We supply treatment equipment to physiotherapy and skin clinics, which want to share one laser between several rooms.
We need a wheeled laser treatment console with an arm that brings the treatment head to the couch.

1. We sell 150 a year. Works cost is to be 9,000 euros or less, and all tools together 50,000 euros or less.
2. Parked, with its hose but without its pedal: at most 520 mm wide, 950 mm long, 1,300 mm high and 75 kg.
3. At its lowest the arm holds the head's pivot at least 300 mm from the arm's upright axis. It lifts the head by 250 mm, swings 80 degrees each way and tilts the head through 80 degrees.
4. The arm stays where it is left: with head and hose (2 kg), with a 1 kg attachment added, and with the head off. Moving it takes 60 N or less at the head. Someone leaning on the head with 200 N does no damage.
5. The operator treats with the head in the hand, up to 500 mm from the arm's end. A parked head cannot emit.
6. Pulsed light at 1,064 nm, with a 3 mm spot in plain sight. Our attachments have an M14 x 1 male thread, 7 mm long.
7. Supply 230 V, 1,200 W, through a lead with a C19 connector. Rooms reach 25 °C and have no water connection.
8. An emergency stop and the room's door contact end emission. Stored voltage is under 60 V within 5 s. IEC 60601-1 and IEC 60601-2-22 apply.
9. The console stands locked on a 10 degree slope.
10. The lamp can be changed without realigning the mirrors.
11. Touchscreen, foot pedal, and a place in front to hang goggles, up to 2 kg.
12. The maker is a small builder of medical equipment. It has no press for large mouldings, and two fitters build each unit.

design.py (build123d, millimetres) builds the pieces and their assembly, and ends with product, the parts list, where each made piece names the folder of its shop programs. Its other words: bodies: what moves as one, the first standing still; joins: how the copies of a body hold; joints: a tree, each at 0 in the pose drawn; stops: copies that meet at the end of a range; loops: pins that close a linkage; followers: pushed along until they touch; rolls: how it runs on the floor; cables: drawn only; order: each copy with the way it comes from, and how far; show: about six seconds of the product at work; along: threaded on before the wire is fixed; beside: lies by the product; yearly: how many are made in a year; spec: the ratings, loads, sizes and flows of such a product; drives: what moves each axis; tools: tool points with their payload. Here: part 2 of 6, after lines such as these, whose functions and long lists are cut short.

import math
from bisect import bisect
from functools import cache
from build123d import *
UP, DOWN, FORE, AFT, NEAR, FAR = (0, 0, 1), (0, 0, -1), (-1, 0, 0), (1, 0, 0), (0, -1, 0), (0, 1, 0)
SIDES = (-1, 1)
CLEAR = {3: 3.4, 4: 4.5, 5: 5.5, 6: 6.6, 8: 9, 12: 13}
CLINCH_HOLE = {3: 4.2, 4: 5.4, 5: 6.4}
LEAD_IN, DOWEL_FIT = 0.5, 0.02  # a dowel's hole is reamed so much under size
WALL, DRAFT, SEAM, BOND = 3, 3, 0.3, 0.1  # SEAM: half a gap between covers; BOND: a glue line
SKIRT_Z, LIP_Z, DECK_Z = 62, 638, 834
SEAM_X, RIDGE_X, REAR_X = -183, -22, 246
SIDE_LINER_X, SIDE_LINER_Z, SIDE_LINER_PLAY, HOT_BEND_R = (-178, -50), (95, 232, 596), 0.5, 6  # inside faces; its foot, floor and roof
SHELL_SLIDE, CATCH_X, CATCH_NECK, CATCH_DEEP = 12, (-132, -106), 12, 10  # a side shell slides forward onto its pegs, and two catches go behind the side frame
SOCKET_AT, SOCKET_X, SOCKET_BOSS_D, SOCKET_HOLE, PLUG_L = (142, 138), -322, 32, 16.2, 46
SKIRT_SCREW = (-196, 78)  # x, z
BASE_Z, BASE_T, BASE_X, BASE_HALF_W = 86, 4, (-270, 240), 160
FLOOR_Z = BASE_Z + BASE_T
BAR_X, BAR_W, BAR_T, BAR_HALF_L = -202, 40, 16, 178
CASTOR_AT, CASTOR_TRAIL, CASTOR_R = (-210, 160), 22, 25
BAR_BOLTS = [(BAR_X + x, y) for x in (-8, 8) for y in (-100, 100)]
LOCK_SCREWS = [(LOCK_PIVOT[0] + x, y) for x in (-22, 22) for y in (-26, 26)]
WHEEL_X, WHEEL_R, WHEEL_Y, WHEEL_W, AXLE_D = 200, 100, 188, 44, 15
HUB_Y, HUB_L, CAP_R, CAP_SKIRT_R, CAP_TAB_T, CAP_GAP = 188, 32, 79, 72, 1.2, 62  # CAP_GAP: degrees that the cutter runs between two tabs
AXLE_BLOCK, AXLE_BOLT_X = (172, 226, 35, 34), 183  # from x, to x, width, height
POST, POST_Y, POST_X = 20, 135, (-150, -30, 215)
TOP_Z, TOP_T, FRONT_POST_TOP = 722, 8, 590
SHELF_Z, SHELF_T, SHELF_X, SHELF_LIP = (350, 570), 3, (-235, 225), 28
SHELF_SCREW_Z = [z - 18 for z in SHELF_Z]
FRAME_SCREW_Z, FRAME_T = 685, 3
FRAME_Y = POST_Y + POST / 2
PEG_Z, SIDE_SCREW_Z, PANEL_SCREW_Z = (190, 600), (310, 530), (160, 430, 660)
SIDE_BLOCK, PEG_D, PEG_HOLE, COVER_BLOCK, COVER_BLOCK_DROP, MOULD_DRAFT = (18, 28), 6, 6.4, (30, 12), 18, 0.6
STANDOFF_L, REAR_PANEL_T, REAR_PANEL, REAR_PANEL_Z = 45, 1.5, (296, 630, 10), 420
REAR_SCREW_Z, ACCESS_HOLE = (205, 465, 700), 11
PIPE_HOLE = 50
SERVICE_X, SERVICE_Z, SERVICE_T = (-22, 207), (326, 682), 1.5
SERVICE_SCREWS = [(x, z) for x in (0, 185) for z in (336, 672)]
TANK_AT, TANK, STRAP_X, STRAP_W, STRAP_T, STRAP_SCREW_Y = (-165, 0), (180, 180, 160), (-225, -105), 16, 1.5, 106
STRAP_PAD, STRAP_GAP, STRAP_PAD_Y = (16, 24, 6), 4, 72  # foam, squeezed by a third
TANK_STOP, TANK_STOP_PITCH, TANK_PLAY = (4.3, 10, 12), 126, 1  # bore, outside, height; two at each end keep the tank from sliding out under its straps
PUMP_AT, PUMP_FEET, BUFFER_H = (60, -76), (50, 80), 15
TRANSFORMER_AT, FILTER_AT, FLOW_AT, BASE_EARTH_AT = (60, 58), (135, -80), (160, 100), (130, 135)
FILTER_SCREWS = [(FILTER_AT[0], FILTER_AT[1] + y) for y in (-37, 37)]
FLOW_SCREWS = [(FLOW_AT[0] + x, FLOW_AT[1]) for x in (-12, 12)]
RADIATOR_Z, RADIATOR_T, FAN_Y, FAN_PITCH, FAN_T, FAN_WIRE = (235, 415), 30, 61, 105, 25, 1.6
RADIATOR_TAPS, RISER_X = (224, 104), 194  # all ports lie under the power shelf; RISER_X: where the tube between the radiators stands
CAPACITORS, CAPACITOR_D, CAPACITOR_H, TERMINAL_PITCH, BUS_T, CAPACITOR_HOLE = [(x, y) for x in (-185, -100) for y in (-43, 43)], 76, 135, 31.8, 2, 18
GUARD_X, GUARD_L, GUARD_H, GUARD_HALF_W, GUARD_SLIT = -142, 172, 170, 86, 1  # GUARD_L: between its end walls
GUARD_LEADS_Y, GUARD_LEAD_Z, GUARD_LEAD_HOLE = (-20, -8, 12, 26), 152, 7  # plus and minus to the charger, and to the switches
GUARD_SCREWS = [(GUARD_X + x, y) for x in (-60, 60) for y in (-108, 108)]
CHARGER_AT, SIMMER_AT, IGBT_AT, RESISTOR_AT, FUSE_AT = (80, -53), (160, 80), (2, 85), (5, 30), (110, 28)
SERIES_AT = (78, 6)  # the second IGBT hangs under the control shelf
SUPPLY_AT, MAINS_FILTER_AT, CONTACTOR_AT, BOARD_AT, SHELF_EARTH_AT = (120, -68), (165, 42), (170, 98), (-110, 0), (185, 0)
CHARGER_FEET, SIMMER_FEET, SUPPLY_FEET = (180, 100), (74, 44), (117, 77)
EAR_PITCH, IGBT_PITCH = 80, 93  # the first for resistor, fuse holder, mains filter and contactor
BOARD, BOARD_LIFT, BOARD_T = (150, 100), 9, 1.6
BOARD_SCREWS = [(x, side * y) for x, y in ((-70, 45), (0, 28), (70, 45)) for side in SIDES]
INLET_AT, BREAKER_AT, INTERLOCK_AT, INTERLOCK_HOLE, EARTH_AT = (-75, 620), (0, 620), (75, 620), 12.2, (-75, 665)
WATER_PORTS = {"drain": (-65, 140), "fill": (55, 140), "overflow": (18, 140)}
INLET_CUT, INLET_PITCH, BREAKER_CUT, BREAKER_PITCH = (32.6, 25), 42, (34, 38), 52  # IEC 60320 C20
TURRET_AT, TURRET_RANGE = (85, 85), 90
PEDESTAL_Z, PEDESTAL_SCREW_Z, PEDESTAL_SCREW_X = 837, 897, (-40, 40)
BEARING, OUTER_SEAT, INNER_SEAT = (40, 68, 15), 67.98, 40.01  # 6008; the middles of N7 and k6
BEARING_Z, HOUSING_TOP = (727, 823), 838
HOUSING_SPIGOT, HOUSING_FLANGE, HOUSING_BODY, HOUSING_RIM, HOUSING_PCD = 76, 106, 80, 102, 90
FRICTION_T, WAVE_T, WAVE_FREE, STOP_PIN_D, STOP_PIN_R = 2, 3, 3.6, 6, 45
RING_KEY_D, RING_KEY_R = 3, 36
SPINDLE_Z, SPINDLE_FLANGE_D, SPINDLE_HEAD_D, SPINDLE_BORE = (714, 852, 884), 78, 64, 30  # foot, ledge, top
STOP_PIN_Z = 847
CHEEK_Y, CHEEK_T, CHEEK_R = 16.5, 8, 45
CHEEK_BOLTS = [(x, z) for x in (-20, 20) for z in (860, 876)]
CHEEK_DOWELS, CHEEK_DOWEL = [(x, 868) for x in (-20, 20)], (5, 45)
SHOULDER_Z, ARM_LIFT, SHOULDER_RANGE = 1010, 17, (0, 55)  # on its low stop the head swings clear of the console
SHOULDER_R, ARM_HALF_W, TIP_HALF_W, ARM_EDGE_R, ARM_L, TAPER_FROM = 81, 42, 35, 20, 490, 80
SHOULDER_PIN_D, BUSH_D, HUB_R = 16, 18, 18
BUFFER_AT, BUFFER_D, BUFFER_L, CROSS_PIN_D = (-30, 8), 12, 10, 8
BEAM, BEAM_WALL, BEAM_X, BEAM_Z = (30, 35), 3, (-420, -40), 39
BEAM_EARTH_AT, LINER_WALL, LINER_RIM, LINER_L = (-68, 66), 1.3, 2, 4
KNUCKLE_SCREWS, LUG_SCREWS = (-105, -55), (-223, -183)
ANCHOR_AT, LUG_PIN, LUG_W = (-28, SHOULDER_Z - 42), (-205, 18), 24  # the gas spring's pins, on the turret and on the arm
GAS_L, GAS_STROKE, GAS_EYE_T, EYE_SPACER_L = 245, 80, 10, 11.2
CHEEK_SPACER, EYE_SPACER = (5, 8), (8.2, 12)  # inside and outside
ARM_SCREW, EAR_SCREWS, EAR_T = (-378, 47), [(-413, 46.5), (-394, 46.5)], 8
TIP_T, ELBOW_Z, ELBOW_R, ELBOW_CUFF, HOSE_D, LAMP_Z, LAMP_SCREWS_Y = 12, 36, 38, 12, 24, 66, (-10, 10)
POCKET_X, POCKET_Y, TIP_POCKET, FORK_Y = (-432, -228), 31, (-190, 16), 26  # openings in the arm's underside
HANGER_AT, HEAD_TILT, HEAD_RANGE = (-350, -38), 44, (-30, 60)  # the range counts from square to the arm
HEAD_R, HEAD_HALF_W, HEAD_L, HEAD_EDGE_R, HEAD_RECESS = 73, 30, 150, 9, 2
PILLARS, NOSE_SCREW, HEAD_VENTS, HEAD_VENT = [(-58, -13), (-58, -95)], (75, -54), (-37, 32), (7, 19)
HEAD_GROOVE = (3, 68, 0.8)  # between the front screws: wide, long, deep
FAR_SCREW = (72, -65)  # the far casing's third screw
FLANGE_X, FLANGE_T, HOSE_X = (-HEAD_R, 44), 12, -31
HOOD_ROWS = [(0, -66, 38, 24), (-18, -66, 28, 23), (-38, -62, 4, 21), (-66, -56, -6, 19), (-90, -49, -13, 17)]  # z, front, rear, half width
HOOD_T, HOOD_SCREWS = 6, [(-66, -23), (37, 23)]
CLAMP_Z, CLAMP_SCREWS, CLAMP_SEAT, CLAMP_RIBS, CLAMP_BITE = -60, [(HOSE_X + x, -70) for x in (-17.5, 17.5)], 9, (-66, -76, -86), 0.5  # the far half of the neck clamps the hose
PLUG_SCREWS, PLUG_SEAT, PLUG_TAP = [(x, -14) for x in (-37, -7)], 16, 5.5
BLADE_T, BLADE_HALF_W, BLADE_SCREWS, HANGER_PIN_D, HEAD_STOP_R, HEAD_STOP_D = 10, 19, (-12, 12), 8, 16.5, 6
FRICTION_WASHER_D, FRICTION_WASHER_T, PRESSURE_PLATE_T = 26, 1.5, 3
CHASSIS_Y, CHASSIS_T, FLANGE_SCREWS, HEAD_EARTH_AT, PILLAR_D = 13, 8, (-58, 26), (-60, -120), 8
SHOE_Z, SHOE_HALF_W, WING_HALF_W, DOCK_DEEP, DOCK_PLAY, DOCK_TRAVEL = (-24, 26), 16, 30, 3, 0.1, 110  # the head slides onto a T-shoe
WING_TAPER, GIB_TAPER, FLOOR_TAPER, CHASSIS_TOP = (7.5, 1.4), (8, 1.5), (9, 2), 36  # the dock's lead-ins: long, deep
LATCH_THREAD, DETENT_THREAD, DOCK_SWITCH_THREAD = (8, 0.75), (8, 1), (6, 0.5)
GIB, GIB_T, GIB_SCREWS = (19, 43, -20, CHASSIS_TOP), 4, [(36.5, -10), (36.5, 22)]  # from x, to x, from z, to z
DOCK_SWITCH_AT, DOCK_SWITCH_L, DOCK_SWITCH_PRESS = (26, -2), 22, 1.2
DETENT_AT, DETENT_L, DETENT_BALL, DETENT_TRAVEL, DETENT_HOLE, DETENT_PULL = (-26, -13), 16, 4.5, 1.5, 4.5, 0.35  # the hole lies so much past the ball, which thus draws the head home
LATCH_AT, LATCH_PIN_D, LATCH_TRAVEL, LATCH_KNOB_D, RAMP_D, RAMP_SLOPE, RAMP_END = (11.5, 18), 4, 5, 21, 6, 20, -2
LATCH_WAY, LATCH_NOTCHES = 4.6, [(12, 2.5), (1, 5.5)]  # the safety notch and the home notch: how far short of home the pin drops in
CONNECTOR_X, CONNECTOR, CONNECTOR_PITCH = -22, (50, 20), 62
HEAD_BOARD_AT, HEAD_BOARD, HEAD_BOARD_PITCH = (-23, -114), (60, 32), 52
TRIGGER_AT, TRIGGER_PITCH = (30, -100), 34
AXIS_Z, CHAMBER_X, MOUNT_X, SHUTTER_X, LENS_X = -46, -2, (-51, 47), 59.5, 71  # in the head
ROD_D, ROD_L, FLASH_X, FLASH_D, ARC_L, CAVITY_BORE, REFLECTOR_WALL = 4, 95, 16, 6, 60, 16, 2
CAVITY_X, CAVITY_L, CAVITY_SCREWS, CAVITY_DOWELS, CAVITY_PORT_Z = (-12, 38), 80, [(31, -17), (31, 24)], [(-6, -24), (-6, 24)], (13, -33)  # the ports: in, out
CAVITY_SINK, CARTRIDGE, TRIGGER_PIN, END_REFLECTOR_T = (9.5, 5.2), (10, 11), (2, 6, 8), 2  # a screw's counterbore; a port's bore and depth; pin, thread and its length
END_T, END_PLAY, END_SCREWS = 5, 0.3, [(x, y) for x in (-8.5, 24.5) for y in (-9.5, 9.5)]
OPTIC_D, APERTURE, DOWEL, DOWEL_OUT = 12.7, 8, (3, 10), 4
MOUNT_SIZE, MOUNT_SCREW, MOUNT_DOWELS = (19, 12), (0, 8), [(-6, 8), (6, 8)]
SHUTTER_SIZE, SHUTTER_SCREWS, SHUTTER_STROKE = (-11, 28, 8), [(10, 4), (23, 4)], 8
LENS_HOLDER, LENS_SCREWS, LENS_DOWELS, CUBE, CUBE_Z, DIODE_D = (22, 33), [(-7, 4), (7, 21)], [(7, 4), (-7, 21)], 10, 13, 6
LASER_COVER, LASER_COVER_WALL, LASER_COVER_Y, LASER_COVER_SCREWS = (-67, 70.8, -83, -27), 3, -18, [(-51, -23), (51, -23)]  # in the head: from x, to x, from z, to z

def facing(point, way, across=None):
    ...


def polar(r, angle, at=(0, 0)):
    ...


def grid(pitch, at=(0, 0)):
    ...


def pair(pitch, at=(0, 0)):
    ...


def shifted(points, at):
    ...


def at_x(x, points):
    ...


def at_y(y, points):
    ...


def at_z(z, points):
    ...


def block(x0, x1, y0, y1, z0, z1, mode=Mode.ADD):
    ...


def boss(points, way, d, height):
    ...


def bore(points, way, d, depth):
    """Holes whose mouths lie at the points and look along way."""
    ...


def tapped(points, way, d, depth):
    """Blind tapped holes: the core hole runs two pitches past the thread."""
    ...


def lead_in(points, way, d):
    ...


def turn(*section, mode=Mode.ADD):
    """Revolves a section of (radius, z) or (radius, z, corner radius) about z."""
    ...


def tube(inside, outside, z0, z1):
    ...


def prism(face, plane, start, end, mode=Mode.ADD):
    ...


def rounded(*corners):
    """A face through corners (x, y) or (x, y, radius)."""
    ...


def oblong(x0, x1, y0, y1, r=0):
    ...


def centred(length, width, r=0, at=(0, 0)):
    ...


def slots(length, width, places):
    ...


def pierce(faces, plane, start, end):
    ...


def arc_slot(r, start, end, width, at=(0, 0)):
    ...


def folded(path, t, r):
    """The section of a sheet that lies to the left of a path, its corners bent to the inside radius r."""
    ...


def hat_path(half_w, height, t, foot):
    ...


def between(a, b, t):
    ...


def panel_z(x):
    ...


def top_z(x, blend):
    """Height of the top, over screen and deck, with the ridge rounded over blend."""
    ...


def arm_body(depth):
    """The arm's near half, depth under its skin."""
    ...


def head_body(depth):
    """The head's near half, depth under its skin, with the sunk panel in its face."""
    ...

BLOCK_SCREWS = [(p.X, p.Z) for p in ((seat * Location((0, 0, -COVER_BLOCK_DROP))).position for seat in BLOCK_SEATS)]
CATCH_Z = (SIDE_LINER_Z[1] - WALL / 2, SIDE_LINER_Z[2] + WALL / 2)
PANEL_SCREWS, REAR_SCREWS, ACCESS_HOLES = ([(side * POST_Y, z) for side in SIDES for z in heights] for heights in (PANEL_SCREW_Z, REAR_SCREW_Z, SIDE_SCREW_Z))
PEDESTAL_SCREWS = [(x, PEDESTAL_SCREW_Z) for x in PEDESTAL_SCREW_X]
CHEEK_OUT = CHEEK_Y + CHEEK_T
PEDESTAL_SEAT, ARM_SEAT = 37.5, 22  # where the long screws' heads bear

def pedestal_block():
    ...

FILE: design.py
def make_pedestal_block_far():
    with BuildPart() as piece:
        add(pedestal_block().mirror(Plane.XZ))
        bore(at_y(100, PEDESTAL_SCREWS), FAR, CLEAR[4], 100)
        bore(at_y(100, PEDESTAL_SCREWS), FAR, 8.5, 100 - PEDESTAL_SEAT)
    return piece.part


def arm_notches():
    """Openings in the arm's underside for the fork, the head and its distance tip, each with its half width."""
    fork = rounded(*(polar(r, a) for r, a in ((60, -96), (110, -96), (130, -49), (100, 3), (60, 3))))
    return [(fork, FORK_Y), (oblong(*POCKET_X, -40, 34), POCKET_Y), (oblong(POCKET_X[1] - 12, TIP_POCKET[0], -40, 10), TIP_POCKET[1])]


@cache
def make_arm_cover_near():
    with BuildPart() as cover:
        add(arm_body(0))
        add(arm_body(WALL), mode=Mode.SUBTRACT)
        block(-ARM_L, 200, -100, -SEAM, -200, 200, Mode.INTERSECT)
        for face, half in arm_notches():
            prism(face, Plane.XZ, 0, half, Mode.SUBTRACT)
        bore([(0, -50, 0)], NEAR, CLEAR[4], 20)
    return cover.part


def make_arm_cover_far():
    with BuildPart() as cover:
        add(mirror(make_arm_cover_near(), Plane.XZ, mode=Mode.PRIVATE))
        bore(at_y(50, [ARM_SCREW]), FAR, 8.5, 30)
    return cover.part


@cache
def arm_boss():
    with BuildPart() as piece:
        boss(at_y(-BEAM[0] / 2, [ARM_SCREW]), NEAR, 15, 30)
        add(arm_body(WALL + BOND), mode=Mode.INTERSECT)
    return piece.solid()


def make_arm_boss_near():
    with BuildPart() as piece:
        add(arm_boss())
        bore(at_y(-BEAM[0] / 2, [ARM_SCREW]), FAR, 5, 11)
    return piece.part


def make_arm_boss_far():
    with BuildPart() as piece:
        add(arm_boss().mirror(Plane.XZ))
        bore(at_y(50, [ARM_SCREW]), FAR, CLEAR[4], 50)
        bore(at_y(50, [ARM_SCREW]), FAR, 8.5, 50 - ARM_SEAT)
    return piece.part


TIP_X, EAR_Y = -ARM_L - 2 * SEAM, BEAM[0] / 2 + EAR_T


def make_tip_cap():
    with BuildPart() as cap:
        prism(oblong(-TIP_HALF_W, TIP_HALF_W, 13, 77, ARM_EDGE_R), Plane.YZ, TIP_X - TIP_T, TIP_X)
        chamfer(cap.faces().sort_by(Axis.X)[0].edges(), 3)
        ear = rounded((TIP_X, 48), (-430, 40), (EAR_SCREWS[1][0] + 7, 40, 3), (EAR_SCREWS[1][0] + 7, 68, 3), (TIP_X, 68))
        for side in SIDES:  # ears that reach back to the beam
            prism(ear, Plane.XZ, *sorted((side * (BEAM[0] / 2 + 0.1), side * EAR_Y)))
        bore(at_y(-30, EAR_SCREWS), NEAR, CLEAR[4], 60)
        bore([(TIP_X, 0, ELBOW_Z)], AFT, 25.4, TIP_T)  # M25 conduit elbow
        bore([(TIP_X, y, LAMP_Z) for y in LAMP_SCREWS_Y], AFT, CLEAR[3], TIP_T)
        bore([(TIP_X, 0, LAMP_Z - 6)], AFT, 5, TIP_T)
    return cap.part


def head_notches():
    """Openings in the head's rim for the hanger, the shoe and the lens holder, each with its half width."""
    slot = rounded(*(polar(r, a) for r, a in ((62, 40), (100, 40), (130, 105), (100, 170), (62, 170), (66, 135), (66, 75))))
    mouth = centred(2 * WING_HALF_W + 2, 40, 0, (0, HEAD_R - 5))
    return [(slot, BLADE_T / 2 + 1), (mouth, 24), (centred(36, LENS_HOLDER[0] + 1, 0, (LENS_X + LENS_HOLDER[1], AXIS_Z)), CHASSIS_Y + 0.5)]


def head_groove():
    width, length, _ = HEAD_GROOVE
    return centred(width, length, width / 2, between(*PILLARS, 0.5))


def head_vents():
    width, height = HEAD_VENT
    return slots(width, 2 * height, [(x, -HEAD_L) for x in HEAD_VENTS])


@cache
def head_casing():
    with BuildPart() as casing:
        add(head_body(0))
        add(head_body(WALL), mode=Mode.SUBTRACT)
        block(-200, 200, -100, -SEAM, -HEAD_L + SEAM, 200, Mode.INTERSECT)
        for face, half in head_notches():
            prism(face, Plane.XZ, 0, half, Mode.SUBTRACT)
        pierce(head_vents(), Plane.XZ, 20, 40)
        prism(head_groove(), Plane.XZ, HEAD_HALF_W - HEAD_GROOVE[2], 40, Mode.SUBTRACT)
    return casing.solid()


def make_head_casing_near():
    with BuildPart() as casing:
        add(head_casing())
        bore(at_y(-40, [*PILLARS, NOSE_SCREW]), NEAR, CLEAR[3], 20)
    return casing.part


def make_head_casing_far():
    with BuildPart() as casing:
        add(head_casing().mirror(Plane.XZ))
        bore(at_y(40, [*PILLARS, FAR_SCREW]), FAR, CLEAR[3], 20)
        bore(at_y(40, [LATCH_AT]), FAR, LATCH_KNOB_D + 1, 20)
    return casing.part


def flange_outline():
    return oblong(*FLANGE_X, -HEAD_HALF_W, HEAD_HALF_W, HEAD_EDGE_R)


@cache
def hood_body():
    with BuildPart() as hood:
        prism(flange_outline(), Plane.XY, -HOOD_T, 0)
        loft([Plane.XY.offset(z - HOOD_T) * oblong(x0, x1, -half, half, half - 1) for z, x0, x1, half in HOOD_ROWS])
        pocket, neck = centred(CONNECTOR[0] + 0.4, CONNECTOR[1] + 0.2, 3, (CONNECTOR_X, -0.1)), centred(HOSE_D + 0.6, HOSE_D + 0.6, 12, (HOSE_X, 0))
        prism(pocket, Plane.XY, -24, 0, Mode.SUBTRACT)
        loft([Plane.XY.offset(-24) * pocket, Plane.XY.offset(-50) * neck], ruled=True, mode=Mode.SUBTRACT)
        prism(neck, Plane.XY, -100, -50, Mode.SUBTRACT)
        r = HOSE_D / 2
        with Locations(*[(HOSE_X, 0, z) for z in CLAMP_RIBS]):
            add(Solid.revolve(Plane.XZ * rounded((r + 1, -2.5), (r - CLAMP_BITE, -0.6), (r - CLAMP_BITE, 0.6), (r + 1, 2.5)), 360, Axis.Z))
    return hood.solid()


def make_connector_hood():  # it holds the plug by two screws, and the hose between the ribs of its neck
    with BuildPart() as hood:
        add(hood_body())
        block(-100, 100, 0, 50, -120, CLAMP_Z, Mode.SUBTRACT)
        bore(at_z(0, HOOD_SCREWS), UP, CLEAR[4], HOOD_T)
        bore(at_y(0, CLAMP_SCREWS), FAR, 4, 9)
        bore(at_y(40, PLUG_SCREWS), FAR, CLEAR[3], 40)
        bore(at_y(40, PLUG_SCREWS), FAR, 6.5, 40 - PLUG_SEAT)
    return hood.part


def make_hose_clamp():
    with BuildPart() as clamp:
        add(hood_body())
        block(-100, 100, 0, 50, -120, CLAMP_Z - SEAM, Mode.INTERSECT)
        bore(at_y(40, CLAMP_SCREWS), FAR, CLEAR[3], 40)
        pierce([centred(20, 6.5, 3.25, (x + math.copysign(10 - 3.25, x - HOSE_X), z)) for x, z in CLAMP_SCREWS], Plane.XZ, -40, -CLAMP_SEAT)
    return clamp.part


CAP_SKIRT = [(0, 3), (CAP_SKIRT_R - CAP_TAB_T, 3), (CAP_SKIRT_R - CAP_TAB_T, -10), (CAP_SKIRT_R - 0.4, -10), (CAP_SKIRT_R + 0.5, -8), (CAP_SKIRT_R + 0.5, -7.6), (CAP_SKIRT_R, -7.1), (CAP_SKIRT_R, 0)]
CAP_GAPS = [(90 * k - CAP_GAP / 2, 90 * k + CAP_GAP / 2) for k in range(4)]
CAP_CROWN = [(CAP_R, 0), (CAP_R, 4.5, 3), (40, 8, 300), (0, 8)]


def make_wheel_cap():  # four tabs snap into the wheel's rim, and let go when it is pried
    with BuildPart() as cap:
        turn(*CAP_SKIRT, *CAP_CROWN)
        pierce([arc_slot(CAP_SKIRT_R, *gap, 12) for gap in CAP_GAPS], Plane.XY, CAP_SKIRT[2][1], 0)
    return cap.part


# ================================================================ chassis

POSTS = [(x, side * POST_Y) for x in POST_X for side in SIDES]
AXLE_BOLTS = [(AXLE_BOLT_X, side * POST_Y) for side in SIDES]
STRAP_SCREWS = [(x, side * STRAP_SCREW_Y) for x in STRAP_X for side in SIDES]
TANK_STOPS = grid((TANK[0] + 2 * TANK_PLAY + TANK_STOP[1], TANK_STOP_PITCH), TANK_AT)
BASE_TAPS = {4: STRAP_SCREWS + TANK_STOPS + grid(PUMP_FEET, PUMP_AT) + FILTER_SCREWS, 5: LOCK_SCREWS}


def make_base_plate():
    (x0, x1), y = BASE_X, BASE_HALF_W
    with BuildPart() as plate:
        prism(rounded((x0, -y, 75), (x1, -y, 8), (x1, y, 8), (x0, y, 75)), Plane.XY, 0, BASE_T)
        bore(at_z(BASE_T, [*POSTS, *AXLE_BOLTS, TRANSFORMER_AT]), UP, CLEAR[8], BASE_T)
        bore(at_z(BASE_T, FLOW_SCREWS), UP, CLEAR[4], BASE_T)
        bore(at_z(BASE_T, BAR_BOLTS), UP, CLEAR[6], BASE_T)
        bore(at_z(BASE_T, [BASE_EARTH_AT]), UP, 5, BASE_T)
        for d, points in BASE_TAPS.items():
            bore(at_z(BASE_T, points), UP, d, BASE_T)
        pierce(slots(44, 8, [(-42, k * 18) for k in range(-6, 7)]), Plane.XY, 0, BASE_T)  # air inlet and drip drain
    return plate.part


def make_castor_bar():
    with BuildPart() as bar:
        block(BAR_X - BAR_W / 2, BAR_X + BAR_W / 2, -BAR_HALF_L, BAR_HALF_L, -BAR_T, 0)
        bore(at_z(0, BAR_BOLTS), UP, 6, BAR_T)
        for side in SIDES:
            bore([(CASTOR_AT[0], side * CASTOR_AT[1], 0)], UP, 10, BAR_T)
            tapped([(SKIRT_SCREW[0], side * BAR_HALF_L, SKIRT_SCREW[1] - BASE_Z)], (0, side, 0), 4, 11)
    return bar.part


def make_axle_block():
    x0, x1, width, height = AXLE_BLOCK
    y0 = POST / 2 - width
    with BuildPart() as piece:
        block(x0, x1, y0, -y0, 0, height)
        for side in SIDES:
            lead_in([(WHEEL_X, side * -y0, WHEEL_R - FLOOR_Z)], (0, side, 0), AXLE_D)
        bore([(WHEEL_X, y0, WHEEL_R - FLOOR_Z)], NEAR, AXLE_D, -2 * y0)
        bore([(POST_X[2], 0, height)], UP, CLEAR[8], height)
        tapped([(AXLE_BOLT_X, 0, 0)], DOWN, 8, 19)
        bore([(WHEEL_X, 0, height)], UP, 6, height - WHEEL_R + FLOOR_Z)
    return piece.part


AXLE_SHOULDER_Y = POST_Y + AXLE_BLOCK[2] - POST / 2


def stub_axle_section():
    r, seat = AXLE_D / 2 - 0.01, HUB_Y - AXLE_SHOULDER_Y
    groove = seat + HUB_L + 0.1
    return [(0, -44), (r - 0.5, -44), (r, -43.5), (r, 0), (9.5, 0), (10, 0.5), (10, seat - 0.5), (9.5, seat), (r, seat),
            (r, groove - 0.1), (7.15, groove - 0.1), (7.15, groove + 1.2), (r, groove + 1.2), (r, groove + 3.5), (r - 0.5, groove + 4), (0, groove + 4)]


def make_stub_axle():  # 6002 bearings; DIN 471 circlip
    with BuildPart() as axle:
        turn(*stub_axle_section())
    return axle.part


AXLE_TOP = FLOOR_Z + AXLE_BLOCK[3]
# foot, top, clearance holes and tapped holes across y, and holes (z, diameter, tapped) along x
UPRIGHTS = {"front": (FLOOR_Z, FRONT_POST_TOP, SHELF_SCREW_Z, [], []),
            "middle": (FLOOR_Z, TOP_Z, SHELF_SCREW_Z, [FRAME_SCREW_Z], [(z, PEG_D - DOWEL_FIT, False) for z in PEG_Z]),
            "rear": (AXLE_TOP, TOP_Z, SHELF_SCREW_Z, [FRAME_SCREW_Z], [*((z, 4, True) for z in SIDE_SCREW_Z), *((z, 5, True) for z in PANEL_SCREW_Z)])}


def upright(kind):
    foot, top, plain, threads, lengthwise = UPRIGHTS[kind]
    with BuildPart() as post:
        block(-POST / 2, POST / 2, -POST / 2, POST / 2, foot, top)
        tapped([(0, 0, foot)], DOWN, 8, 20)
        if top == TOP_Z:
            tapped([(0, 0, top)], UP, 8, 20)
        for heights, d in ((plain, CLEAR[5]), (threads, 5)):
            for z in heights:
                bore([(0, -POST / 2, z)], NEAR, d, POST)
        for z, d, _ in lengthwise:
            bore([(POST / 2, 0, z)], AFT, d, POST)
    return post.part


def make_front_upright():
    return upright("front")


def make_middle_upright():
    return upright("middle")


def make_rear_upright():
    return upright("rear")


SHELF_HALF_W = POST_Y - POST / 2
SHELF_PATH = [(-SHELF_HALF_W + SHELF_T, -SHELF_LIP), (-SHELF_HALF_W + SHELF_T, -SHELF_T), (SHELF_HALF_W - SHELF_T, -SHELF_T), (SHELF_HALF_W - SHELF_T, -SHELF_LIP)]
POWER_CLINCH = [*GUARD_SCREWS, *pair(IGBT_PITCH, IGBT_AT), *pair(EAR_PITCH, RESISTOR_AT), *pair(EAR_PITCH, FUSE_AT)]
CONTROL_CLINCH = [*pair(EAR_PITCH, MAINS_FILTER_AT), *pair(EAR_PITCH, CONTACTOR_AT)]
SERIES_CLINCH = pair(IGBT_PITCH, SERIES_AT)


def shelf(holes, vents):
    with BuildPart() as sheet:
        prism(folded(SHELF_PATH, SHELF_T, SHELF_T), Plane.YZ, *SHELF_X)
        bore([(x, -SHELF_HALF_W, SHELF_SCREW_Z[0] - SHELF_Z[0]) for x in POST_X], NEAR, CLINCH_HOLE[5], 2 * SHELF_HALF_W)
        for d, points in [*holes, (PIPE_HOLE, [TURRET_AT])]:
            bore(at_z(0, points), UP, d, SHELF_T)
        pierce(vents, Plane.XY, -SHELF_T, 0)
    return sheet.part


def make_power_shelf():
    return shelf([(CAPACITOR_HOLE, CAPACITORS), (CLINCH_HOLE[4], POWER_CLINCH), (CLEAR[4], grid(CHARGER_FEET, CHARGER_AT) + grid(SIMMER_FEET, SIMMER_AT))], slots(8, 120, [(-42, -40)]))


def make_control_shelf():
    return shelf([(CLINCH_HOLE[4], CONTROL_CLINCH + SERIES_CLINCH), (5, [SHELF_EARTH_AT]), (CLEAR[3], grid(SUPPLY_FEET, SUPPLY_AT)), (CLINCH_HOLE[3], shifted(BOARD_SCREWS, BOARD_AT))], slots(14, 160, [(-215, 0), (-12, 0), (16, 0)]))


FRAME_SCREWS = [(x, FRAME_SCREW_Z) for x in POST_X[1:]]
SHELF_SCREWS = [(x, z) for x in POST_X for z in SHELF_SCREW_Z]


def make_side_frame():
    rear = POST_X[2] + POST / 2
    with BuildPart() as frame:
        prism(rounded((-200, 215, 10), (rear, 215, 5), (rear, top_z(rear, 0) - 12, 5), (130, top_z(130, 0) - 10, 200), (RIDGE_X, DECK_Z - 10, 10), (RIDGE_X - 12, panel_z(RIDGE_X - 12) - 21), (-245, panel_z(-245) - 21, 6), (-245, 660, 10), (-200, 640, 10)), Plane.XZ, -FRAME_T, 0)
        windows = [oblong(POST_X[1] + POST / 2 - 0.5, rear - POST, *heights, 10) for heights in ((200, 320), (352, 656))]  # the water filter comes out through the lower one
        catches = [oblong(CATCH_X[0] + SHELL_SLIDE - 2, CATCH_X[1] + SHELL_SLIDE + 2, z - WALL, z + WALL, 1) for z in CATCH_Z]
        pierce([*windows, *catches, oblong(20, 180, 705, 775, 10), *slots(70, 5, [(-92, 360 + 11 * k) for k in range(12)])], Plane.XZ, -FRAME_T, 0)
        bore(at_y(0, SHELF_SCREWS + FRAME_SCREWS), NEAR, CLEAR[5], FRAME_T)
        bore(at_y(0, BLOCK_SCREWS + SERVICE_SCREWS), NEAR, CLINCH_HOLE[4], FRAME_T)
    return frame.part


def make_service_cover():  # shuts the power bay while a side shell is off
    with BuildPart() as cover:
        prism(oblong(*SERVICE_X, *SERVICE_Z, 5), Plane.XZ, -SERVICE_T, 0)
        prism(oblong(SERVICE_X[0] - 5, SERVICE_X[0] + 34, PEG_Z[1] - 11, PEG_Z[1] + 11, 3), Plane.XZ, -SERVICE_T, 0, Mode.SUBTRACT)  # way of a side block
        bore(at_y(0, SERVICE_SCREWS), NEAR, CLEAR[4], SERVICE_T)
    return cover.part


HOUSING_BOLTS = [polar(HOUSING_PCD / 2, 60 * k) for k in range(6)]


def make_top_plate():  # it also roofs the mains parts
    with BuildPart() as plate:
        prism(oblong(POST_X[1] - POST / 2, POST_X[2] + POST / 2, -FRAME_Y + 0.5, FRAME_Y - 0.5, 4), Plane.XY, 0, TOP_T)
        bore(at_z(TOP_T, POSTS[2:]), UP, CLEAR[8], TOP_T)
        bore(at_z(TOP_T, [TURRET_AT]), UP, HOUSING_SPIGOT + 0.4, TOP_T)
        bore(at_z(TOP_T, shifted(HOUSING_BOLTS, TURRET_AT)), UP, CLEAR[6], TOP_T)
    return plate.part


INLET_SCREWS = pair(INLET_PITCH, INLET_AT)
BREAKER_SCREWS = [(BREAKER_AT[0], BREAKER_AT[1] + side * BREAKER_PITCH / 2) for side in SIDES]
RADIATOR_SCREWS = [p for z in RADIATOR_Z for p in grid(RADIATOR_TAPS, (0, z))]


def make_rear_panel():
    with BuildPart() as panel:
        prism(centred(*REAR_PANEL, (0, REAR_PANEL_Z)), Plane.YZ, 0, REAR_PANEL_T)
        vents = slots(96, 7, [(y, z + 10 * k) for y in (-53, 53) for z in RADIATOR_Z for k in range(-5, 6)])
        pierce([*vents, centred(*INLET_CUT, 1, INLET_AT), centred(*BREAKER_CUT, 1, BREAKER_AT)], Plane.YZ, 0, REAR_PANEL_T)
        for d, points in ((CLEAR[5], PANEL_SCREWS), (CLINCH_HOLE[4], REAR_SCREWS), (ACCESS_HOLE, ACCESS_HOLES), (CLEAR[4], RADIATOR_SCREWS), (CLEAR[3], BREAKER_SCREWS), (CLINCH_HOLE[3], INLET_SCREWS),
                          (SOCKET_HOLE, WATER_PORTS.values()), (INTERLOCK_HOLE, [INTERLOCK_AT]), (5, [EARTH_AT])):
            bore(at_x(0, points), FORE, d, REAR_PANEL_T)
    return panel.part


STRAP_PATH = hat_path(TANK[1] / 2 + 0.3, TANK[2] + STRAP_GAP + STRAP_T, STRAP_T, STRAP_SCREW_Y + 9)
GUARD_PATH = hat_path(GUARD_HALF_W, GUARD_H, WALL, GUARD_SCREWS[1][1] + 10)


def make_tank_strap():
    with BuildPart() as strap:
        prism(folded(STRAP_PATH, STRAP_T, STRAP_T), Plane.YZ, -STRAP_W / 2, STRAP_W / 2)
        bore([(0, side * STRAP_SCREW_Y, STRAP_T) for side in SIDES], UP, CLEAR[4], STRAP_T)
    return strap.part


def guard_end_path():
    x0, x1 = (x for x, _ in pair(GUARD_L, (GUARD_X, 0)))
    return [(x0, GUARD_SLIT), (x0, GUARD_H - WALL), (x1, GUARD_H - WALL), (x1, GUARD_SLIT)]


def make_capacitor_guard():  # a box that is shut on all sides
    (x0, foot), (_, roof), (x1, _), _ = guard_end_path()
    side, bend = GUARD_HALF_W + WALL, HOT_BEND_R
    with BuildPart() as guard:
        prism(folded(GUARD_PATH, WALL, bend), Plane.YZ, x0 + GUARD_SLIT, x1 - GUARD_SLIT)
        for a, b in ((x0, x0 + bend), (x1 - bend, x1)):
            block(a, b, -side, side, roof - bend, GUARD_H, Mode.SUBTRACT)
        prism(folded(guard_end_path(), WALL, bend), Plane.XZ, bend - GUARD_HALF_W, GUARD_HALF_W - bend)
        for x in (x0 - WALL, x1):
            block(x, x + WALL, -side, side, foot, roof - bend)
        pierce(slots(5, 50, [(15 * k, 45) for k in range(-4, 5)]), Plane.YZ, x0 - WALL, x1 + WALL)
        bore([(x1, y, GUARD_LEAD_Z) for y in GUARD_LEADS_Y], FORE, GUARD_LEAD_HOLE, WALL)
        bore(at_z(WALL, GUARD_SCREWS), UP, CLEAR[5], WALL)
    return guard.part


TERMINALS = [p for at in CAPACITORS for p in pair(TERMINAL_PITCH, at)]
TERMINAL_X = sorted({x for x, _ in TERMINALS})
BUS_Y = (CAPACITORS[0][1], CAPACITORS[1][1])

def make_bus_bar():  # joins the minus terminals of a pair of capacitors
    with BuildPart() as bar:
        prism(oblong(-8, 8, BUS_Y[0] - 9, BUS_Y[1] + 9, 3), Plane.XY, 0, BUS_T)
        bore([(0, y, BUS_T) for y in BUS_Y], UP, CLEAR[5], BUS_T)
    return bar.part


def make_bus_link():  # joins the plus terminals of all four
    with BuildPart() as link:
        prism(oblong(TERMINAL_X[1] - 8, TERMINAL_X[2] + 8, BUS_Y[0] - 9, BUS_Y[1] + 9, 3), Plane.XY, 0, BUS_T)
        bore([(x, y, BUS_T) for x in TERMINAL_X[1:3] for y in BUS_Y], UP, CLEAR[5], BUS_T)
    return link.part


def make_control_board():
    with BuildPart() as board:
        prism(centred(*BOARD), Plane.XY, 0, BOARD_T)
        bore(at_z(BOARD_T, BOARD_SCREWS), UP, 3.2, BOARD_T)
    return board.part


# ================================================================ turret and arm

HOUSING_FOOT = TOP_Z + TOP_T
TURRET_STOPS = [(STOP_PIN_D, side * STOP_PIN_R) for side in SIDES]


def housing_sections():
    """Outside and inside of the turret's housing, from its foot up."""
    z0, seat, width = HOUSING_FOOT - 4, OUTER_SEAT / 2, BEARING[2]
    spigot, flange, body, rim = (d / 2 for d in (HOUSING_SPIGOT, HOUSING_FLANGE, HOUSING_BODY, HOUSING_RIM))
    outside = [(spigot - LEAD_IN, z0), (spigot, z0 + LEAD_IN), (spigot, HOUSING_FOOT), (flange, HOUSING_FOOT), (flange, HOUSING_FOOT + 12), (body, HOUSING_FOOT + 12), (body, HOUSING_TOP - 12), (rim, HOUSING_TOP - 12), (rim, HOUSING_TOP)]
    inside = [(seat + LEAD_IN, z0), (seat, z0 + LEAD_IN), (seat, BEARING_Z[0] + width), (seat - 3, BEARING_Z[0] + width), (seat - 3, BEARING_Z[1]), (seat, BEARING_Z[1]), (seat, HOUSING_TOP - LEAD_IN), (seat + LEAD_IN, HOUSING_TOP)]
    return outside, inside


def make_turret_housing():  # seats 68 N7
    outside, inside = housing_sections()
    with BuildPart() as housing:
        turn(*outside, *inside[::-1])
        bore(at_z(HOUSING_FOOT, HOUSING_BOLTS), DOWN, 6, 12)
        bore(at_z(HOUSING_TOP, TURRET_STOPS), UP, STOP_PIN_D - DOWEL_FIT, 12)
    return housing.part


SPINDLE_STEP_Z = HOUSING_TOP + FRICTION_T + WAVE_T


def spindle_sections():
    """Outside and inside of the spindle, from its foot up. The foot has an M40 x 1.5 thread."""
    (foot, ledge, top), seat, step = SPINDLE_Z, INNER_SEAT / 2, BEARING[1] / 2 - 0.3
    flange, head, way = SPINDLE_FLANGE_D / 2, SPINDLE_HEAD_D / 2, SPINDLE_BORE / 2
    outside = [(seat - 1, foot), (seat, foot + 1), (seat, HOUSING_TOP), (seat + 3.5, HOUSING_TOP), (seat + 3.5, HOUSING_TOP + 1), (step, HOUSING_TOP + 1), (step, SPINDLE_STEP_Z), (flange, SPINDLE_STEP_Z), (flange, ledge), (head, ledge), (head, top - 1), (head - 1, top)]
    inside = [(way + 1, foot), (way, foot + 1), (way, top - 1), (way + 1, top)]
    return outside, inside


SPINDLE_RELIEF = (BEARING_Z[0] - 1.5, BEARING_Z[0] + 1.5, 18.8)  # from z, to z, radius


def make_spindle():  # seats 40 k6
    outside, inside = spindle_sections()
    z0, z1, r = SPINDLE_RELIEF
    with BuildPart() as spindle:
        turn(*outside, *inside[::-1])
        turn((r, z0), (30, z0), (30, z1), (r, z1), mode=Mode.SUBTRACT)
        for side in SIDES:
            block(-50, 50, side * CHEEK_Y, side * 50, SPINDLE_Z[1], SPINDLE_Z[2], Mode.SUBTRACT)
            tapped(at_y(side * CHEEK_Y, CHEEK_BOLTS), (0, side, 0), 6, 14)
        bore(at_y(CHEEK_Y, CHEEK_DOWELS), FAR, CHEEK_DOWEL[0] - DOWEL_FIT, 2 * CHEEK_Y)
        bore([(-SPINDLE_FLANGE_D / 2, 0, STOP_PIN_Z)], FORE, STOP_PIN_D - DOWEL_FIT, 14)
        bore([(0, RING_KEY_R, SPINDLE_Z[1])], UP, RING_KEY_D - DOWEL_FIT, SPINDLE_Z[1] - SPINDLE_STEP_Z)
    return spindle.part


BUFFER_R = math.hypot(*BUFFER_AT)
BUFFER_ANGLE = math.degrees(math.atan2(BUFFER_AT[1], BUFFER_AT[0])) - ARM_LIFT
CHEEK_SEATS = [(BUSH_D, (0, SHOULDER_Z)), (CROSS_PIN_D, ANCHOR_AT)]
CHEEK_PLAY = 0.2  # between the buffers and the flanks of their slots


def buffer_slot():
    extra = math.degrees(CHEEK_PLAY / BUFFER_R)
    return arc_slot(BUFFER_R, BUFFER_ANGLE - SHOULDER_RANGE[1] + extra, BUFFER_ANGLE - SHOULDER_RANGE[0] - extra, BUFFER_D + 2 * CHEEK_PLAY, (0, SHOULDER_Z))


def make_cheek():
    foot, z = SPINDLE_Z[1], PEDESTAL_SCREW_Z
    half = [(28, foot), (28, z - 20, 10), (50, z - 8, 7), (50, z + 8, 7), (22, z + 26, 14), (22, SHOULDER_Z - 58, 30), (CHEEK_R, SHOULDER_Z - 20, 40), (CHEEK_R, SHOULDER_Z + CHEEK_R, CHEEK_R)]
    front = [*half[:5], (22, ANCHOR_AT[1] - 33, 10), (CHEEK_R, ANCHOR_AT[1] - 6, 20), half[-1]]
    with BuildPart() as cheek:
        prism(rounded(*half, *[(-c[0], *c[1:]) for c in front[::-1]]), Plane.XZ, -CHEEK_T, 0)
        prism(buffer_slot(), Plane.XZ, -CHEEK_T, 0, Mode.SUBTRACT)
        for d, points in (*((d, [at]) for d, at in CHEEK_SEATS), (CHEEK_DOWEL[0] + 0.03, CHEEK_DOWELS), (CLEAR[6], CHEEK_BOLTS), (CLEAR[4], PEDESTAL_SCREWS)):
            bore(at_y(0, points), NEAR, d, CHEEK_T)
        for d, at in CHEEK_SEATS:
            lead_in(at_y(0, [at]), NEAR, d)
            lead_in(at_y(CHEEK_T, [at]), FAR, d)
    return cheek.part


def make_cheek_spacer():
    with BuildPart() as spacer:
        tube(*CHEEK_SPACER, -CHEEK_Y, CHEEK_Y)
    return spacer.part


def make_eye_spacer():  # centres the gas spring's eye between the cheeks
    with BuildPart() as spacer:
        tube(*EYE_SPACER, 0, EYE_SPACER_L)
    return spacer.part


def make_knuckle():
    half = BEAM[0] / 2
    with BuildPart() as knuckle:
        prism(rounded((HUB_R, -HUB_R, HUB_R), (HUB_R, HUB_R, HUB_R), (-14, HUB_R, 14), (-36, BEAM_Z, 2), (-118, BEAM_Z), (-118, 20, 4), (-50, 2, 40), (-8, -HUB_R, 18)), Plane.XZ, -half, half)
        bore([(0, -half, 0)], NEAR, SHOULDER_PIN_D, 2 * half)
        bore(at_y(-half, [BUFFER_AT]), NEAR, 6, 2 * half)
        for side in SIDES:
            lead_in([(0, side * half, 0)], (0, side, 0), SHOULDER_PIN_D)
        tapped([(x, 0, BEAM_Z) for x in KNUCKLE_SCREWS], UP, 5, 11)
        bore([(HUB_R, 0, 0)], AFT, 6, HUB_R)
    return knuckle.part


PIN_END = ARM_HALF_W - WALL
BUSH_OUT = CHEEK_OUT + 1
DOG_D, DOG_L, DOG_CLEAR = 4, 3, 0.25  # the long dog point of an ISO 4028 M6 set screw, which stands off its keyway's floor
# The pin turns with the arm but floats along its axis, so that the disc springs press both friction discs as they wear.
KEYWAY_L, KEYWAY_W, KEYWAY_FLOOR = 8, DOG_D + 0.05, SHOULDER_PIN_D / 2 - 2.5


def shoulder_pin_section():
    """From the far end (+z) to the near one, which has an M12 x 1 thread."""
    r = SHOULDER_PIN_D / 2 - 0.015
    return [(0, PIN_END), (5.5, PIN_END), (6, PIN_END - 0.5), (6, BUSH_OUT + 4), (11.5, BUSH_OUT + 4), (12, BUSH_OUT + 3.5), (12, BUSH_OUT), (r, BUSH_OUT), (r, 0.5 - CHEEK_OUT), (r - 0.5, -CHEEK_OUT),
            (4.8, -CHEEK_OUT), (4.8, -CHEEK_OUT - 3), (6, -CHEEK_OUT - 3), (6, 1 - PIN_END), (5, -PIN_END), (0, -PIN_END)]


def make_shoulder_pin():
    with BuildPart() as pin:
        turn(*shoulder_pin_section())
        prism(centred(KEYWAY_W, KEYWAY_L, KEYWAY_W / 2), Plane.YZ, KEYWAY_FLOOR, SHOULDER_PIN_D / 2, Mode.SUBTRACT)
        tapped([(0, 0, PIN_END)], UP, 4, 9)
        tapped([(0, 0, -PIN_END)], DOWN, 4, 9)
    return pin.part


def clevis_pin_section(grip):
    """A headed pin with the groove of a DIN 6799 clip; the head bears on z = 0."""
    r, groove = CROSS_PIN_D / 2 - 0.02, -grip - 0.2
    return [(0, 2), (5.5, 2), (6, 1.5), (6, 0), (r, 0), (r, groove), (3, groove), (3, groove - 0.8), (r, groove - 0.8), (r, groove - 2.3), (r - 0.5, groove - 2.8), (0, groove - 2.8)]


def make_anchor_pin():
    with BuildPart() as pin:
        turn(*clevis_pin_section(2 * CHEEK_OUT))
    return pin.part


def make_lug_pin():
    with BuildPart() as pin:
        turn(*clevis_pin_section(LUG_W))
    return pin.part


BEAM_TOP = BEAM_Z + BEAM[1]
BEAM_SCREWS = [(x, 0) for x in (*KNUCKLE_SCREWS, *LUG_SCREWS, *(HANGER_AT[0] + x for x in BLADE_SCREWS))]


def make_beam():
    half = BEAM[0] / 2
    with BuildPart() as beam:
        prism(oblong(-half, half, BEAM_Z, BEAM_TOP), Plane.YZ, *BEAM_X)
        prism(oblong(BEAM_WALL - half, half - BEAM_WALL, BEAM_Z + BEAM_WALL, BEAM_TOP - BEAM_WALL), Plane.YZ, *BEAM_X, Mode.SUBTRACT)
        bore(at_z(BEAM_Z, BEAM_SCREWS), DOWN, CLEAR[5], BEAM_WALL)
        bore(at_z(BEAM_TOP, BEAM_SCREWS), UP, 12, BEAM_WALL)  # the screws go in through the top
        bore(at_y(-half, [ARM_SCREW, *EAR_SCREWS]), NEAR, CLEAR[4], 2 * half)
        bore(at_y(-half, [BEAM_EARTH_AT]), NEAR, 4, BEAM_WALL)
    return beam.part


def make_beam_liner():  # keeps the lines off the beam's sawn edges
    width, height = (side - 2 * (BEAM_WALL + BOND) for side in BEAM)
    with BuildPart() as liner:
        prism(centred(BEAM[0] - 1, BEAM[1] - 1, 2), Plane.XY, 0, LINER_RIM)
        prism(centred(width, height, 2), Plane.XY, -LINER_L, 0)
        prism(centred(width - 2 * LINER_WALL, height - 2 * LINER_WALL, 4), Plane.XY, -LINER_L, LINER_RIM, Mode.SUBTRACT)
        chamfer(liner.faces().sort_by(Axis.Z)[-1].inner_wires()[0].edges(), 1.2)
    return liner.part


LUG_X, LUG_PAD_Z, LUG_SLOT = (LUG_SCREWS[0] - 8, LUG_SCREWS[1] + 8), 27, 11


def make_spring_lug():
    x, z = LUG_PIN
    with BuildPart() as lug:
        prism(rounded((LUG_X[0], BEAM_Z), (LUG_X[0], LUG_PAD_Z), (x - 10, LUG_PAD_Z, 5.5), (x - 10, z - 10, 10), (x + 10, z - 10, 10), (x + 10, LUG_PAD_Z, 5.5), (LUG_X[1], LUG_PAD_Z), (LUG_X[1], BEAM_Z)), Plane.XZ, -LUG_W / 2, LUG_W / 2)
        block(*LUG_X, -LUG_SLOT / 2, LUG_SLOT / 2, 0, LUG_PAD_Z, Mode.SUBTRACT)
        bore(at_y(-LUG_W / 2, [LUG_PIN]), NEAR, CROSS_PIN_D, LUG_W)
        lead_in(at_y(LUG_W / 2, [LUG_PIN]), FAR, CROSS_PIN_D)
        bore([(x, 0, BEAM_Z) for x in LUG_SCREWS], UP, 5, BEAM_Z - LUG_PAD_Z)
    return lug.part


BLADE_L = BEAM_Z - HANGER_AT[1]


def stop_slot():
    half = (HEAD_RANGE[1] - HEAD_RANGE[0]) / 2 - math.degrees(CHEEK_PLAY / HEAD_STOP_R)
    return arc_slot(HEAD_STOP_R, 90 - half, 90 + half, HEAD_STOP_D + 2 * CHEEK_PLAY)


def make_hanger_blade():
    half = BLADE_T / 2
    with BuildPart() as blade:
        prism(rounded((-BLADE_HALF_W, BLADE_L), (-BLADE_HALF_W, 10, 20), (-10, -14, 13), (10, -14, 13), (BLADE_HALF_W, 10, 20), (BLADE_HALF_W, BLADE_L)), Plane.XZ, -half, half)
        prism(stop_slot(), Plane.XZ, -half, half, Mode.SUBTRACT)
        bore([(0, -half, 0)], NEAR, HANGER_PIN_D + 2, BLADE_T)
        lead_in([(0, -half, 0)], NEAR, HANGER_PIN_D + 2)
        tapped([(x, 0, BLADE_L) for x in BLADE_SCREWS], UP, 5, 11)
    return blade.part


# ================================================================ the head's dock

CHASSIS_BACK, DOCK_FLOOR, FRICTION_Y = CHASSIS_Y + CHASSIS_T, CHASSIS_Y + DOCK_DEEP, BLADE_T / 2 + FRICTION_WASHER_T
WING_Y, HEAD_STOP_TURN = (CHASSIS_Y + DOCK_PLAY, DOCK_FLOOR - DOCK_PLAY), sum(HEAD_RANGE) / 2
HEAD_STOP_AT, PIN_SINK = polar(HEAD_STOP_R, 90 + HEAD_STOP_TURN), (14.5, 2.7)
PIN_SEAT_Y = WING_Y[1] - PIN_SINK[1]


def hanger_pin_section():
    """The head bears on z = 0, the first step is pressed into the shoe, and the end has an M8 thread."""
    r, seat, journal = HANGER_PIN_D / 2, FRICTION_Y - PIN_SEAT_Y, -PIN_SEAT_Y - 7.5
    return [(0, 2.5), (6.5, 2.5), (7, 2), (7, 0), (r + 0.015, 0), (r + 0.015, seat), (r - 0.02, seat - 1), (r - 0.02, journal), (3.2, journal), (3.2, journal - 2), (r - 0.02, journal - 2),
            (r - 0.02, journal - 14.2), (r - 0.8, journal - 15), (0, journal - 15)]


def make_hanger_pin():
    with BuildPart() as pin:
        turn(*hanger_pin_section())
    return pin.part


def ramp_path():
    """The middle of the ball-ended groove that lifts the latch's pin as the head is pushed home: y, z of its deep and its shallow end."""
    run, top = RAMP_END - SHOE_Z[0] + 1, WING_Y[1] + RAMP_D / 2
    return (top - run * math.tan(math.radians(RAMP_SLOPE)), RAMP_END - run), (top, RAMP_END)


def latch_notches():
    """Each notch in x and z, with its depth."""
    x, z = LATCH_AT
    return [(oblong(x - LATCH_WAY / 2, x + LATCH_WAY / 2, z - LATCH_PIN_D / 2 - short, z + LATCH_WAY / 2 + 0.5, LATCH_WAY / 2), deep) for short, deep in LATCH_NOTCHES]


def taper(y, z, size, into, way):
    """The section that a lead-in takes off a face at y, which ends at z; into and way point into the piece along y and z."""
    return rounded((y, z), (y + into * size[1], z), (y, z + way * size[0]))


DETENT_HOLE_AT = (DETENT_AT[0], DETENT_AT[1] + DETENT_PULL)


def shoe_stem():
    return oblong(-SHOE_HALF_W, SHOE_HALF_W, SHOE_Z[0] + WING_TAPER[0], SHOE_Z[1], 3)


def shoe_wings():
    return oblong(-WING_HALF_W, WING_HALF_W, *SHOE_Z, 5)


def make_dock_shoe():  # it stays on the arm, and carries a friction face
    (y0, z0), (y1, z1) = ramp_path()
    with BuildPart() as shoe:
        prism(shoe_wings(), Plane.XZ, -WING_Y[1], -WING_Y[0])
        prism(shoe_stem(), Plane.XZ, -WING_Y[0], -FRICTION_Y)
        for d, at in ((HANGER_PIN_D, (0, 0)), (HEAD_STOP_D - DOWEL_FIT, HEAD_STOP_AT)):
            bore(at_y(FRICTION_Y, [at]), NEAR, d, WING_Y[1] - FRICTION_Y)
        bore([(0, WING_Y[1], 0)], FAR, *PIN_SINK)
        lead_in([(0, PIN_SEAT_Y, 0)], FAR, HANGER_PIN_D)
        prism(taper(WING_Y[0], SHOE_Z[0], WING_TAPER, 1, 1), Plane.YZ, -WING_HALF_W, WING_HALF_W, Mode.SUBTRACT)
        bore(at_y(WING_Y[0], [DETENT_HOLE_AT]), NEAR, DETENT_HOLE, DOCK_DEEP)
        for face, deep in latch_notches():
            prism(face, Plane.XZ, -WING_Y[1], deep - WING_Y[1], Mode.SUBTRACT)
        bore([(LATCH_AT[0], y1, z1)], (0, y1 - y0, z1 - z0), RAMP_D, math.dist(*ramp_path()) + RAMP_D)
        prism(rounded((y0, z0), (y1, z1), (y1, z0)), Plane.YZ, LATCH_AT[0] - RAMP_D / 2, LATCH_AT[0] + RAMP_D / 2, Mode.SUBTRACT)
    return shoe.part


def make_pressure_plate():  # it backs a friction washer, and the stop pin makes it turn with the shoe
    r, ear = FRICTION_WASHER_D / 2 + 0.5, HEAD_STOP_D + 0.5
    lean = math.degrees(math.asin((r - ear) / HEAD_STOP_R))
    with BuildPart() as plate:
        with BuildSketch(Plane.XZ.offset(FRICTION_Y)):
            with BuildLine():
                large = ThreePointArc(*(polar(r, a) for a in (lean, -90, 180 - lean)))
                small = ThreePointArc(*(polar(ear, a, (0, HEAD_STOP_R)) for a in (180 - lean, 90, lean)))
                Line(large @ 1, small @ 0)
                Line(small @ 1, large @ 0)
            make_face()
        extrude(amount=PRESSURE_PLATE_T, dir=NEAR)
        for d, z in ((HANGER_PIN_D, 0), (HEAD_STOP_D, HEAD_STOP_R)):
            bore([(0, -FRICTION_Y, z)], FAR, d + 0.2, PRESSURE_PLATE_T)
    return plate.part


GIB_TAPS = [(DOCK_SWITCH_THREAD, DOCK_SWITCH_AT), (DETENT_THREAD, (-DETENT_AT[0], DETENT_AT[1]))]


def make_dock_gib():  # one of the two strips that close the head's T-slot; one carries the dock switch and the other the detent
    with BuildPart() as gib:
        prism(oblong(*GIB, 3), Plane.XZ, -GIB_T / 2, GIB_T / 2)
        pierce([taper(side * GIB_T / 2, GIB[3], GIB_TAPER, -side, -1) for side in SIDES], Plane.YZ, *GIB[:2])
        for d, points in ((CLEAR[4], GIB_SCREWS), *((d, [at]) for (d, _), at in GIB_TAPS)):
            bore(at_y(-GIB_T / 2, points), NEAR, d, GIB_T)
    return gib.part


# ================================================================ laser head but for its flange

def on_beam(x):
    """The frame, in the head's, of a piece that stands on the laser's beam."""
    return facing((x, 0, AXIS_Z), AFT, DOWN)


def footprint(frame, points):
    """Where the points (x, z) of such a piece lie on the chassis."""
    return [(p.X, p.Z) for p in ((frame * Pos(x, 0, z)).position for x, z in points)]


CHAMBER, SHUTTER, OUTLET = on_beam(CHAMBER_X), on_beam(SHUTTER_X), on_beam(LENS_X)
MOUNTS = [on_beam(MOUNT_X[0]) * Rot(0, 180, 0), on_beam(MOUNT_X[1])]
FLANGE_HOLES = [(x, CHASSIS_Y + CHASSIS_T / 2) for x in FLANGE_SCREWS]
CASING_IN, PANEL_IN = HEAD_HALF_W - WALL, HEAD_HALF_W - HEAD_RECESS - WALL
GIB_HOLES = [(side * x, z) for side in SIDES for x, z in GIB_SCREWS]
MOUNT_HOLES = [p for frame in MOUNTS for p in footprint(frame, [MOUNT_SCREW])]
OPTICS_HOLES = footprint(SHUTTER, SHUTTER_SCREWS) + footprint(OUTLET, LENS_SCREWS)
OPTICS_DOWELS = [p for frame, points in ((CHAMBER, CAVITY_DOWELS), *((frame, MOUNT_DOWELS) for frame in MOUNTS), (OUTLET, LENS_DOWELS)) for p in footprint(frame, points)]
CHASSIS_TAPS = {4: footprint(CHAMBER, CAVITY_SCREWS) + GIB_HOLES, 3: [*pair(HEAD_BOARD_PITCH, HEAD_BOARD_AT), *pair(TRIGGER_PITCH, TRIGGER_AT), *LASER_COVER_SCREWS, HEAD_EARTH_AT, FAR_SCREW]}
CHASSIS_HOLES = {CLEAR[3]: PILLARS + OPTICS_HOLES, CLEAR[4]: MOUNT_HOLES}


def dock_rebate():
    half = WING_HALF_W + DOCK_PLAY
    return rounded((-half, SHOE_Z[0], 3.5), (half, SHOE_Z[0], 3.5), (half, CHASSIS_TOP - 4, 6), (half + 3, CHASSIS_TOP + 4), (half + 3, CHASSIS_TOP + 10), (-half - 3, CHASSIS_TOP + 10), (-half - 3, CHASSIS_TOP + 4), (-half, CHASSIS_TOP - 4, 6))


def dock_mouth():
    """What the lead-in takes off the slot's floor."""
    with BuildPart() as mouth:
        prism(dock_rebate(), Plane.XZ, -CHASSIS_BACK, -DOCK_FLOOR)
        prism(taper(DOCK_FLOOR, CHASSIS_TOP, FLOOR_TAPER, 1, -1), Plane.YZ, -50, 50, Mode.INTERSECT)
    return mouth.part


def make_head_chassis():  # the optical rail
    front, top, half = LASER_COVER[0], CHASSIS_TOP, GIB[1] + 1
    with BuildPart() as chassis:
        prism(rounded((front, -HEAD_L), (-50, -HEAD_L), (-50, -138, 6), (16, -138, 6), (16, -HEAD_L), (35, -HEAD_L), (35, -117, 6), (72, -93, 15), (97, -53, 4), (97, -38, 4), (66, -14, 8), (half, -2, 8),
                      (half, top, 4), (-half, top, 4), (-half, 4, 8), (front, -4, 8)), Plane.XZ, -CHASSIS_BACK, -CHASSIS_Y)
        prism(dock_rebate(), Plane.XZ, -DOCK_FLOOR, -CHASSIS_Y, Mode.SUBTRACT)
        add(dock_mouth(), mode=Mode.SUBTRACT)
        for d, points in (*CHASSIS_TAPS.items(), *CHASSIS_HOLES.items(), (DOWEL[0] - DOWEL_FIT, OPTICS_DOWELS), (LATCH_THREAD[0], [LATCH_AT])):
            bore(at_y(CHASSIS_Y, points), NEAR, d, CHASSIS_T)
        tapped(at_z(-HEAD_L, FLANGE_HOLES), DOWN, 4, 11)
    return chassis.part


PILLAR_L, PILLAR_TAP = CHASSIS_Y + CASING_IN, 9


def make_casing_pillar():
    with BuildPart() as pillar:
        boss([(0, 0, 0)], UP, PILLAR_D, PILLAR_L)
        tapped([(0, 0, 0)], DOWN, 3, PILLAR_TAP)
        tapped([(0, 0, PILLAR_L)], UP, 3, PILLAR_TAP)
    return pillar.part


CAVITY_MID, CAVITY_END = FLASH_X / 2, CAVITY_L / 2
CAVITY_PORTS = [(CAVITY_X[1], 0, z) for z in CAVITY_PORT_Z]
CONTACT_Z = CAVITY_END + END_T


def cavity_bore(grow):
    d = CAVITY_BORE + 2 * grow
    return centred(FLASH_X + d, d, d / 2, (CAVITY_MID, 0))


def make_pump_chamber():  # holds rod, reflector and the flashlamp with both its electrodes in the cooling water
    pin, thread, length = TRIGGER_PIN
    with BuildPart() as chamber:
        block(*CAVITY_X, -CHASSIS_Y, CHASSIS_Y, -CAVITY_END, CAVITY_END)
        prism(cavity_bore(0), Plane.XY, -CAVITY_END, CAVITY_END, Mode.SUBTRACT)
        tapped(at_z(CAVITY_END, END_SCREWS), UP, 3, 8)
        tapped(at_z(-CAVITY_END, END_SCREWS), DOWN, 3, 8)
        bore(at_y(-CHASSIS_Y, CAVITY_SCREWS), NEAR, CLEAR[4], 2 * CHASSIS_Y)
        bore(at_y(-CHASSIS_Y, CAVITY_SCREWS), NEAR, *CAVITY_SINK)
        bore(at_y(CHASSIS_Y, CAVITY_DOWELS), FAR, DOWEL[0] + 0.1, DOWEL_OUT + 0.5)
        bore(CAVITY_PORTS, AFT, CARTRIDGE[0], CARTRIDGE[1] + 0.5)
        with Locations(*[facing((x - CARTRIDGE[1] - 0.5, y, z), FORE) for x, y, z in CAVITY_PORTS]):
            Cone(CARTRIDGE[0] / 2, 0, 0.3 * CARTRIDGE[0], align=(Align.CENTER, Align.CENTER, Align.MIN), mode=Mode.SUBTRACT)
        bore(CAVITY_PORTS, AFT, 4.2, CAVITY_X[1] - FLASH_X)
        tapped([(CAVITY_X[1], 0, 0)], AFT, thread, length + 1)
        bore([(CAVITY_X[1], 0, 0)], AFT, pin + 0.5, CAVITY_X[1] - FLASH_X)
    return chamber.part


GLASSES = [(ROD_D, 0), (FLASH_D, FLASH_X)]  # diameter, x
